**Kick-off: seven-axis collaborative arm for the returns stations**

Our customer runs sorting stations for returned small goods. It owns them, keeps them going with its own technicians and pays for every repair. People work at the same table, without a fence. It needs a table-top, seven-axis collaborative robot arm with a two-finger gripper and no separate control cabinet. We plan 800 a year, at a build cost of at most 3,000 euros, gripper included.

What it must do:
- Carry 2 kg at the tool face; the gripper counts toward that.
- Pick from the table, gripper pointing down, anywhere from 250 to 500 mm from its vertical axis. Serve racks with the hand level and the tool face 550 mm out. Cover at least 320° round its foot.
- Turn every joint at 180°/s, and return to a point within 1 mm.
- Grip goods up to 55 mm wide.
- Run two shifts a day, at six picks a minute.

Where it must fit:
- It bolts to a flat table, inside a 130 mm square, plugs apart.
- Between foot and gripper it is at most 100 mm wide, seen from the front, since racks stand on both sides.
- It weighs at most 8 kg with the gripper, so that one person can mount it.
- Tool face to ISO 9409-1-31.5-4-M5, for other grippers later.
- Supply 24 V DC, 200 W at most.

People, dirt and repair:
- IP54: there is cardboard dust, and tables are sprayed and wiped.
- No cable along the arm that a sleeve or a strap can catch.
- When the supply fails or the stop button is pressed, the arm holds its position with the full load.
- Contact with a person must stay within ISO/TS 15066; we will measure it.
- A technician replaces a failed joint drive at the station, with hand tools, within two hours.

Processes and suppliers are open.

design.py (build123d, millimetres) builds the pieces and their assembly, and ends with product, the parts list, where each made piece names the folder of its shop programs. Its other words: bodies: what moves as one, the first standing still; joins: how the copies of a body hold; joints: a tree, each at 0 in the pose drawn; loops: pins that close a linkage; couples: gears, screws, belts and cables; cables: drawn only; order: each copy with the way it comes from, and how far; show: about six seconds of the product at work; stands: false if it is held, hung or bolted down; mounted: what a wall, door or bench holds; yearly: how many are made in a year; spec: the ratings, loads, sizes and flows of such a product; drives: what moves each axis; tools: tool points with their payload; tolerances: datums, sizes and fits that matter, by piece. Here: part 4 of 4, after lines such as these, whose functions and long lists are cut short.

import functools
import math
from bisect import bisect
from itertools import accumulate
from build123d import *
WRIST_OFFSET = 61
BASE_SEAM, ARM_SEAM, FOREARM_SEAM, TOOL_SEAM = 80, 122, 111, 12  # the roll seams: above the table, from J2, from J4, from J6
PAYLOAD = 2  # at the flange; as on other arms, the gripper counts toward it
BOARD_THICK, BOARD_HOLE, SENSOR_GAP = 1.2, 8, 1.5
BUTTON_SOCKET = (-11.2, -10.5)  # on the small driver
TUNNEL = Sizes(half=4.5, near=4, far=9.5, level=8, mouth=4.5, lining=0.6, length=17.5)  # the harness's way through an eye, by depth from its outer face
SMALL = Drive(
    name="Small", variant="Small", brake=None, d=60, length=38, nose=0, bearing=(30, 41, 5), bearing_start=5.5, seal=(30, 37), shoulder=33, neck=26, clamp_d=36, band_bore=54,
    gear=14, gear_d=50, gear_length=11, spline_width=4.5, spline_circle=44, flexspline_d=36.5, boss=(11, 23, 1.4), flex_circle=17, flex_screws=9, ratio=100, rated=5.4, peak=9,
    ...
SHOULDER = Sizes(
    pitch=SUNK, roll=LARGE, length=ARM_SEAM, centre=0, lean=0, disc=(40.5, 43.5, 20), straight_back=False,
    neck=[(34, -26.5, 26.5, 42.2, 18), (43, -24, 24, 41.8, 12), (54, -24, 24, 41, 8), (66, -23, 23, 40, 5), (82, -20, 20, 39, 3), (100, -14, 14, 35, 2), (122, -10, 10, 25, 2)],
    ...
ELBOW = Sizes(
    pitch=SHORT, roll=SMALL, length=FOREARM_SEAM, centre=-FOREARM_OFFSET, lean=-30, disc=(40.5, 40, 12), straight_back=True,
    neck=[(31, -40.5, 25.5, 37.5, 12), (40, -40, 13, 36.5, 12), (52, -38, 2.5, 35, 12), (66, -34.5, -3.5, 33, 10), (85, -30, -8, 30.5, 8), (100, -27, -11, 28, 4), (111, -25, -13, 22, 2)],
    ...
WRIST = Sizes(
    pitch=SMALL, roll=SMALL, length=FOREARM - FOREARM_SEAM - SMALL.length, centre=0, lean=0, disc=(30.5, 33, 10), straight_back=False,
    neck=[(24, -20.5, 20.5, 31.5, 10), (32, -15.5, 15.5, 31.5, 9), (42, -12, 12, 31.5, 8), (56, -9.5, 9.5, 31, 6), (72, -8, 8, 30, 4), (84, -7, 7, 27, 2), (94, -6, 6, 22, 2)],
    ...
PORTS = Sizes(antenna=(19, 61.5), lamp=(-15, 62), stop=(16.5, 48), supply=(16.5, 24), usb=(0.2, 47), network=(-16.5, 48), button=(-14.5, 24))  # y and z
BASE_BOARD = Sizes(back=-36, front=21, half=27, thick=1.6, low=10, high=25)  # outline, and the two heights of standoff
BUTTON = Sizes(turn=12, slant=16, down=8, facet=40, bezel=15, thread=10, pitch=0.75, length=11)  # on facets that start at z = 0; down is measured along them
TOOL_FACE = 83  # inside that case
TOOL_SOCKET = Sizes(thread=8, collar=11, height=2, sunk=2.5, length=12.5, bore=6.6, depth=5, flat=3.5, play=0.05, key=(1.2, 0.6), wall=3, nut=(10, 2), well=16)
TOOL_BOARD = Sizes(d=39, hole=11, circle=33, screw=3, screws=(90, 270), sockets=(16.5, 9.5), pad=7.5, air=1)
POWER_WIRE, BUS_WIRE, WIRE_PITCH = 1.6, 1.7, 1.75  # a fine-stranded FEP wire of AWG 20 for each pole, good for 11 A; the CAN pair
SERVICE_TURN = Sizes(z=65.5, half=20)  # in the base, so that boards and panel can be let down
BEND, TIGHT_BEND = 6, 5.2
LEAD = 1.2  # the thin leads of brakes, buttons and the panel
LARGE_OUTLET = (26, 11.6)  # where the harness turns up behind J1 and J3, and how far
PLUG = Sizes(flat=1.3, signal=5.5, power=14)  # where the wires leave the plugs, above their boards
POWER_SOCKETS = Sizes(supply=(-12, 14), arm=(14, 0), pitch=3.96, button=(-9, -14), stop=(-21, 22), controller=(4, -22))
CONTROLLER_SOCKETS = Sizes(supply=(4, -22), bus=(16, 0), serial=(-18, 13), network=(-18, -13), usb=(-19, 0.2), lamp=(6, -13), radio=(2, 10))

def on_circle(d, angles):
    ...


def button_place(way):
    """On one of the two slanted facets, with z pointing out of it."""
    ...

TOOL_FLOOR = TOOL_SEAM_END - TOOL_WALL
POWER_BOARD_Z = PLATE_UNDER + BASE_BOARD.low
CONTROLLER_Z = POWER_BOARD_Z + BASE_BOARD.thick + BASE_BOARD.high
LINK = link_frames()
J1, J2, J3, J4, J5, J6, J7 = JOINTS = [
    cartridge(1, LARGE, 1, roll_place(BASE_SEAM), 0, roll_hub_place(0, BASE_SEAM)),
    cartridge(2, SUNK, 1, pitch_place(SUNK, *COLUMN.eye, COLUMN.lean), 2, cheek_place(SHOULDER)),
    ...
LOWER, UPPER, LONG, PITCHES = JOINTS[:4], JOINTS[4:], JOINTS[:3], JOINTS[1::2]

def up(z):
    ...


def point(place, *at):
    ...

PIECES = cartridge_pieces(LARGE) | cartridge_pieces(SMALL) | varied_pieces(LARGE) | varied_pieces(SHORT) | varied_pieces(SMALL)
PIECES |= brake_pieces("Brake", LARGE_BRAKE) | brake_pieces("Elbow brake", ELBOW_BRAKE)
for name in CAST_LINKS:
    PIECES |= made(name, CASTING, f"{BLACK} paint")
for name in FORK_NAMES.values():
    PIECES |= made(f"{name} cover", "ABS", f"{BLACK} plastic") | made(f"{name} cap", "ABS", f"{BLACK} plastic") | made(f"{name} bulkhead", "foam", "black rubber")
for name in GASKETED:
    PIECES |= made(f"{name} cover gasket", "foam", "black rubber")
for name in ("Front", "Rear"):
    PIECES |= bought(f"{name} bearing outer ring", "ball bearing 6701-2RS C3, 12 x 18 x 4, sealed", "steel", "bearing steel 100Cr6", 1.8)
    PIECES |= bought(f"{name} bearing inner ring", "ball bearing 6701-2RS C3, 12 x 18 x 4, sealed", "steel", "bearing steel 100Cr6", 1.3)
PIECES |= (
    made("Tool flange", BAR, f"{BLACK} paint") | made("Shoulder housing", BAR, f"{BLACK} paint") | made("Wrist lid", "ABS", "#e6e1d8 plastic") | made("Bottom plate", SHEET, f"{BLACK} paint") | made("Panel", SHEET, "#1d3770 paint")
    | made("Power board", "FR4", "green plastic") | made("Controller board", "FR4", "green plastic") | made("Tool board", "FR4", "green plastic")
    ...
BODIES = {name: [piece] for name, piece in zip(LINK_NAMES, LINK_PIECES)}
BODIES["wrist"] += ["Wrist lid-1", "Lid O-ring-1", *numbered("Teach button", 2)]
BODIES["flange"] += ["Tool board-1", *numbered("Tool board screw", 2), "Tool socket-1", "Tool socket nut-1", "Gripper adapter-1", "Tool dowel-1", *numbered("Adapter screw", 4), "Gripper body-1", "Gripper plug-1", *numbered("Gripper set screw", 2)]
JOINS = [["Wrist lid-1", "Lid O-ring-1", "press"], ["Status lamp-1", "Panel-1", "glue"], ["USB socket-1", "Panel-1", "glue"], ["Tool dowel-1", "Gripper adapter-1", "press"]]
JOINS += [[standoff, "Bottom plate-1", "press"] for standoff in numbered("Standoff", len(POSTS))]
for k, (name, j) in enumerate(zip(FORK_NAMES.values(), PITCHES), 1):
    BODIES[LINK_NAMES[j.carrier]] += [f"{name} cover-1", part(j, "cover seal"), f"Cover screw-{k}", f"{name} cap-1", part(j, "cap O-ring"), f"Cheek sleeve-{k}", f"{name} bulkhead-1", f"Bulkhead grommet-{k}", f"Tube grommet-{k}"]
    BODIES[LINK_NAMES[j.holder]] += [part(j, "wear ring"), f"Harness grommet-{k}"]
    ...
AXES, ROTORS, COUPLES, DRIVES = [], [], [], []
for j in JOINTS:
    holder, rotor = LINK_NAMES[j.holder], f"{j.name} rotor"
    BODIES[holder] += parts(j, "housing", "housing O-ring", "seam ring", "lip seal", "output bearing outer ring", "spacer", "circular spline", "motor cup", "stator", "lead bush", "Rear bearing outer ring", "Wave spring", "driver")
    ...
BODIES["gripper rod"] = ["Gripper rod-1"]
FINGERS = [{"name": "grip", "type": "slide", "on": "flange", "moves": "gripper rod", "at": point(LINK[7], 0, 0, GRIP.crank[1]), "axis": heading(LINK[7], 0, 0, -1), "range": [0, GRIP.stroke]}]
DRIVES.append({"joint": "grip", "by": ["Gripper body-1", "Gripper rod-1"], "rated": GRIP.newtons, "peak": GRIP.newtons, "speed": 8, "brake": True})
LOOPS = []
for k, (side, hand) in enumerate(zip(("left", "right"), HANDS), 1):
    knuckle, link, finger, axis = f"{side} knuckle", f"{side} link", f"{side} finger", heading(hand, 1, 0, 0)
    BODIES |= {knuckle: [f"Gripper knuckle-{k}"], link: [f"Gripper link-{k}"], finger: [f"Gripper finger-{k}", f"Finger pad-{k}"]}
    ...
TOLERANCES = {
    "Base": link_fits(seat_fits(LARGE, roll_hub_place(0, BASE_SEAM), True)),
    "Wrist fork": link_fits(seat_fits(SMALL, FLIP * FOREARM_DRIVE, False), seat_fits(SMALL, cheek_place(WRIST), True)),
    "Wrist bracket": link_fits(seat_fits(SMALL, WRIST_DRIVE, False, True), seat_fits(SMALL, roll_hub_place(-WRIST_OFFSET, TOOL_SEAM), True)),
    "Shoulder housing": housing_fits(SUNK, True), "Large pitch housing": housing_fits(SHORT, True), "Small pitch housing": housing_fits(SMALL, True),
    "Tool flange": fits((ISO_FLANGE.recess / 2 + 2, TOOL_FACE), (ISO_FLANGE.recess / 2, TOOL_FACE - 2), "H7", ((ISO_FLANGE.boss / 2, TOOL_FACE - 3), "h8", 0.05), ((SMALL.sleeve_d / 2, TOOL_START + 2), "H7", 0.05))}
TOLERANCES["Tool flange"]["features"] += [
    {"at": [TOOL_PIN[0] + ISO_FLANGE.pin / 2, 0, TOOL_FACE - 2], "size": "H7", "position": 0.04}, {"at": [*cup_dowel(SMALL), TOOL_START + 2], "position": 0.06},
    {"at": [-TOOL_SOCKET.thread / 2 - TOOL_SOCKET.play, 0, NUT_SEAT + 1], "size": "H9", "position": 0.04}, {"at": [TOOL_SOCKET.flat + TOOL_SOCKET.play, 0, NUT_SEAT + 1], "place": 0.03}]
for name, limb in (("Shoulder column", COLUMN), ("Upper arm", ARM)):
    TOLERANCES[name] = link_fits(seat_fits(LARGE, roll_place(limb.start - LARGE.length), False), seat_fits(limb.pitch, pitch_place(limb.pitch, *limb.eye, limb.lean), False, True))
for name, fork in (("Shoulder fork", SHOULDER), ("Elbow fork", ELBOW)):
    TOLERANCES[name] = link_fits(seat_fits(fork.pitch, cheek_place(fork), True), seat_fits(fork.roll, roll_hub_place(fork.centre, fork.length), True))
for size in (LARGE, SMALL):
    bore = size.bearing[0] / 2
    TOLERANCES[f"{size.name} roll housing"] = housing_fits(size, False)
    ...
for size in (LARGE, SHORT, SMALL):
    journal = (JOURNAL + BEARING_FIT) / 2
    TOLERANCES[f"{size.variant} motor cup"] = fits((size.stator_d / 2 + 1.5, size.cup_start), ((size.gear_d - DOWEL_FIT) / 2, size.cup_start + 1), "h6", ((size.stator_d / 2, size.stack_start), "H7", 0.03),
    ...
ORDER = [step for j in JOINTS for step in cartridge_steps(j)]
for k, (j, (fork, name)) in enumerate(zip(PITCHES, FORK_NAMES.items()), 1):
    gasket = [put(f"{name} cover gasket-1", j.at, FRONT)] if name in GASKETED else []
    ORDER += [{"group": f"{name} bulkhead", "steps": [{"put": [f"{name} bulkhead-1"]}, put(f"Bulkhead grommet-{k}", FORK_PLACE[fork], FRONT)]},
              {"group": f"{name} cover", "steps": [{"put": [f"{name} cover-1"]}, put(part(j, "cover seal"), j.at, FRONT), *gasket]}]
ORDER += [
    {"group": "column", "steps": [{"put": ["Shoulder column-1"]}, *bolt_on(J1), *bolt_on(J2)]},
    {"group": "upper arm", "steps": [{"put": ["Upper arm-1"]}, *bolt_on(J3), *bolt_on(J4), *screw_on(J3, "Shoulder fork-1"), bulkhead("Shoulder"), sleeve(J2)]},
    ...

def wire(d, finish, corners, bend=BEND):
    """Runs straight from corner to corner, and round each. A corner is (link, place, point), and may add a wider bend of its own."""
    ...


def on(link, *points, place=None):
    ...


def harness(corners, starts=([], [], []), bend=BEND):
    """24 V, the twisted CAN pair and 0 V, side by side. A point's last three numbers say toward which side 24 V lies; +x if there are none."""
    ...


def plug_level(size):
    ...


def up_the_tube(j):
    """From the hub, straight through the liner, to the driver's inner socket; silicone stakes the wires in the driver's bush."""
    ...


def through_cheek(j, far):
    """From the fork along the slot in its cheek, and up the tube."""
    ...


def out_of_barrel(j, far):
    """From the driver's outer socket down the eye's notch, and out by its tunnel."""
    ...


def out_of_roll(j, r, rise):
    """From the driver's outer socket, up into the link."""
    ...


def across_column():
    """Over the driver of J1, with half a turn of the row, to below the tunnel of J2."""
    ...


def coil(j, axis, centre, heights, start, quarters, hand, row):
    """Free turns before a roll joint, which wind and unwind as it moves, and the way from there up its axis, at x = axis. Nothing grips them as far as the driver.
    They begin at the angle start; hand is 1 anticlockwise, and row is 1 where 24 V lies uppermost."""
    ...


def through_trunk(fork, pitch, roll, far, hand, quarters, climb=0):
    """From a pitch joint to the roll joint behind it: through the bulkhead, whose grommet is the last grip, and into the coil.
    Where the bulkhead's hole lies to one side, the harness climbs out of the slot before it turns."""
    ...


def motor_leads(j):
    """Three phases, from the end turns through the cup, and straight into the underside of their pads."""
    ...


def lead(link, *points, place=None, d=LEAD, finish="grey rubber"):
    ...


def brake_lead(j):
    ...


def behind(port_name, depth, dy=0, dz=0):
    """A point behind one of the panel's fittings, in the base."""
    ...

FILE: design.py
def base_cables():
    power, control = POWER_SOCKETS, CONTROLLER_SOCKETS
    low, high, beside = POWER_BOARD_Z + BASE_BOARD.thick, CONTROLLER_Z + BASE_BOARD.thick, BASE_BOARD.half + 4
    under, over, front = CONTROLLER_Z - 3.5, high + 18, BASE_BOARD.front + 6
    feeds = [on(0, (power.arm[0], way * power.pitch / 2, low + PLUG.power), *[(x, way * 1.1 * WIRE_PITCH, z) for x, z in ((power.arm[0], under), (front, under), (front, high + 8))]) for way in (-1, 1)]
    z, half = SERVICE_TURN.z, SERVICE_TURN.half
    bus = on(0, (*control.bus, high + PLUG.signal), (*control.bus, high + 9.5), (front, 2.9, high + 16))
    turn = on(0, (front, 7, z, 0, -1, 0), (-half, half - 4, z, 1, -1, 0), (-half, -half, z, 1, 1, 0), (half - 2, -half, z, -1, 1, 0), (half - 2, 0, z, -1, -1, 0), (0, 0, z, 0, -1, 0))
    cables = harness(turn + up_the_tube(J1), (feeds[0], bus, feeds[1]))
    for way, finish in ((-1, "red rubber"), (1, "black rubber")):
        x, y = power.supply[0], power.supply[1] + way * power.pitch
        cables.append(lead(0, behind("supply", 13, 2 * way, -1), behind("supply", 18.2, 2 * way, -1), behind("supply", 18.2, 2 * way, under - PORTS.supply[1]), (x, y, under), (x, y, low + PLUG.power), d=POWER_WIRE, finish=finish))
    return cables + [
        lead(0, behind("button", 20), (*power.button, PORTS.button[1]), (*power.button, low + PLUG.signal), d=1.5),
        lead(0, behind("stop", 13, 3), behind("stop", 18, 3), (power.stop[0], beside, PORTS.stop[1]), (power.stop[0], beside, under - 8), (*power.stop, under - 8), (*power.stop, low + PLUG.signal)),
        lead(0, behind("stop", 13, -3, 2), (*control.serial, PORTS.stop[1] + 2), (*control.serial, high + PLUG.signal), d=1.5),
        lead(0, behind("network", 13, 3, 2), (*control.network, PORTS.network[1] + 2), (*control.network, high + PLUG.signal), d=1.5),
        lead(0, (*power.controller, low + PLUG.signal), *[(power.controller[0], y, z) for y, z in ((power.controller[1], under - 8), (-beside - 1, under - 8), (-beside - 1, over), (control.supply[1], over))], (*control.supply, high + PLUG.signal), d=1.5),
        lead(0, behind("usb", 11), behind("usb", 13.5), (control.usb[0] - 2.5, control.usb[1], high + PLUG.flat), (*control.usb, high + PLUG.flat), d=1.5),
        lead(0, behind("lamp", 7), (*control.lamp, PORTS.lamp[1]), (*control.lamp, high + PLUG.signal)),
        lead(0, behind("antenna", 9), (control.radio[0] - 5, control.radio[1] + 5, PORTS.antenna[1]), (control.radio[0] - 5, control.radio[1] + 5, high + 3), finish="black rubber")]


def button_leads():
    """The far button is joined to the near one round the coil. The near one's lead lies beside the motor cup of J6, well inside the cover's rib, and goes to that joint's driver."""
    (mouth_x, mouth_y), level, r, low = BUTTON_SOCKET, plug_level(SMALL), SMALL.sleeve_d / 2 + 1.4, SMALL.back + 1.3
    beside, notch = TUNNEL.half - 1.2, SMALL.back - TUNNEL.level + 1.7
    round_cup = [(*xy, max(level - 1.5 * k, low)) for k, xy in enumerate(on_circle(2 * r, range(239, 425, 14)))]
    way = on(6, (mouth_x, mouth_y, level), *round_cup, (beside, r - 0.2, low), (beside, r - 0.2, notch), (beside, SMALL.tunnel_end - 2, notch), place=J6.at)

    def lug(side, x):
        return on(6, (x, 0, -BUTTON.length - LEAD / 2), place=LINK[6] * button_place(side))

    z = (button_place(1) * up(-BUTTON.length)).position.Z
    link = lug(1, -2) + on(6, *[(-WRIST_OFFSET - 18, y, z) for y in (11, -11)]) + lug(-1, -2)
    return [wire(LEAD, "grey rubber", corners, 3.1 * LEAD) for corners in (link, way + lug(1, 9) + lug(1, 2))]


def tool_cables():
    level, (inlet, outlet) = TOOL_FLOOR - BOARD_THICK - PLUG.flat, TOOL_BOARD.sockets
    start, end, r, mitre = TOOL_SEAM + plug_level(SMALL), inlet - 1, 7, 1.09
    turns = [((r, SMALL.sockets[1] + 0.5), way) for way in on_circle(2 * mitre, (158, 114, 70))] + [((end, r), way) for way in on_circle(2 * mitre, (24, -22, -67))]
    curl = [(x + r * u, y + r * v, start + (level - start) * k / (len(turns) - 1), -u, -v, 0) for k, ((x, y), (u, v)) in enumerate(turns)]
    return harness(on(7, (0, SMALL.sockets[1], start), *curl, (end - 0.5, 0, level, 0, 1, 0)), bend=TIGHT_BEND) + [lead(7, (-outlet, 0, level), (-TOOL_SOCKET.thread / 2, 0, level - 1), d=2)]

# Rails
#   24 V, 8.3 A at most: supply socket, 10 A fuse and reverse protection on the power board.
#   24 V logic, 0.15 A: through a 1 A fuse and the power button to the controller, which makes 3.3 V, 0.6 A; it also feeds the loop of the stop button and its relay.
#   24 V arm, 8.3 A at most: through that relay and a soft start. When the stop button opens, the relay cuts the rail off and drains it through 1.2 ohms, so that
#       a sinking arm cannot keep it alive: 56 W from J2 hold it at 9 V. Under 17 V a supervisor on each driver switches its brake's coil off, without the processor.
#       While the arm brakes, a clamp on the power board switches 12.5 ohms across the rail, on at 31.1 V and off at 30.7 V.
#       The rail runs with the CAN pair from driver to driver and on to the tool board. Each of these makes its own 3.3 V, 0.15 A.
#   24 V wrist, 3.5 A at most: from the elbow's driver on, behind a 5 A fuse, for the four-pin plugs.
#   24 V tool, 1.5 A: fused on the tool board, with RS485 through the M8 socket to the gripper's plug.
# Motors J1 to J7: three leads each, soldered to the 8 A bridge on the joint's own driver.
# Brakes J1 to J4: a two-core lead each, to the switched socket J3 of their driver; 0.67 A to release, then pulsed.
# Encoders: two rings a joint, read by chips under its driver, with no cable. The output's is magnetic and absolute. The motor's is optical, and counts
#   from its index, which it finds within one turn of the motor at power-up.
# Teach buttons: one lead to socket J3 of the driver of J6. Stop button: outside, on the stop socket, whose lead goes to J4 of the power board.
# Network: two twisted pairs from its panel socket to the controller, which carries the transformer.
# Each harness is threaded with bare contacts, which are then clicked into their plugs. At a six-pin plug each supply wire forks to two contacts.
# Plugs are not drawn, and a cable of several cores is drawn as one
CABLES = [
    *base_cables(),
    *harness(out_of_roll(J1, *LARGE_OUTLET) + across_column() + out_of_barrel(J2, 50)[::-1], bend=TIGHT_BEND),
    *harness(through_trunk(SHOULDER, J2, J3, 44, -1, 12), bend=TIGHT_BEND),
    *harness(out_of_roll(J3, *LARGE_OUTLET) + on(3, (21, 4, 210, 1, -2, 1), (15, 9, 216, 2, -1, 2), (8, 15, 224)) + out_of_barrel(J4, 52)[::-1], bend=TIGHT_BEND),
    *harness(through_trunk(ELBOW, J4, J5, 40, 1, 13, climb=5), bend=TIGHT_BEND),
    *harness(out_of_roll(J5, -WRIST.bulkhead[1], 12) + through_cheek(J6, 36), bend=TIGHT_BEND),
    *harness(out_of_barrel(J6, 50) + coil(J7, -WRIST_OFFSET, (-WRIST_OFFSET, 0), (0, -13), 90, 9, 1, -1), bend=TIGHT_BEND),
    *tool_cables(), *button_leads(), *[cable for j in JOINTS for cable in motor_leads(j)], *[brake_lead(j) for j in LOWER],
]

product = {
    "name": "Seven-axis collaborative robot arm with gripper",
    "yearly": 800,
    "pieces": PIECES,
    "bodies": BODIES,
    "joins": JOINS,
    "joints": AXES + ROTORS + FINGERS,
    "loops": LOOPS,
    "couples": COUPLES,
    "drives": DRIVES,
    "tools": [{"on": "Tool flange-1", "at": point(LINK[7], 0, 0, TOOL_FACE), "payload_kg": PAYLOAD}],
    "tolerances": TOLERANCES,
    "cables": CABLES,
    "order": ORDER,
    "stands": False,
    "mounted": ["Base-1"],
    "show": [
        {"move": {"J2": 8, "J4": 6, "J6": 1}, "seconds": 0.8},
        {"move": {"grip": 4.5}, "seconds": 0.6},
        {"move": {"J1": 50, "J2": -50, "J3": 40, "J4": -20, "J5": -60, "J6": 35, "J7": 90}, "seconds": 1.6},
        {"move": {"J1": 100, "J2": 8, "J3": 0, "J4": 6, "J5": 0, "J6": 1, "J7": -90}, "seconds": 1.6},
        {"move": {"grip": 0}, "seconds": 0.6},
        {"move": {"J1": 0, "J2": 0, "J4": 0, "J6": 0, "J7": 0}, "seconds": 1.4},
    ],
    # IP54 is for the arm's body. The faces of hubs, panel and plate get flange sealant, which isn't drawn
    "spec": {"grams": 6950, "volts": 24, "watts": 200, "ip": 54},
}
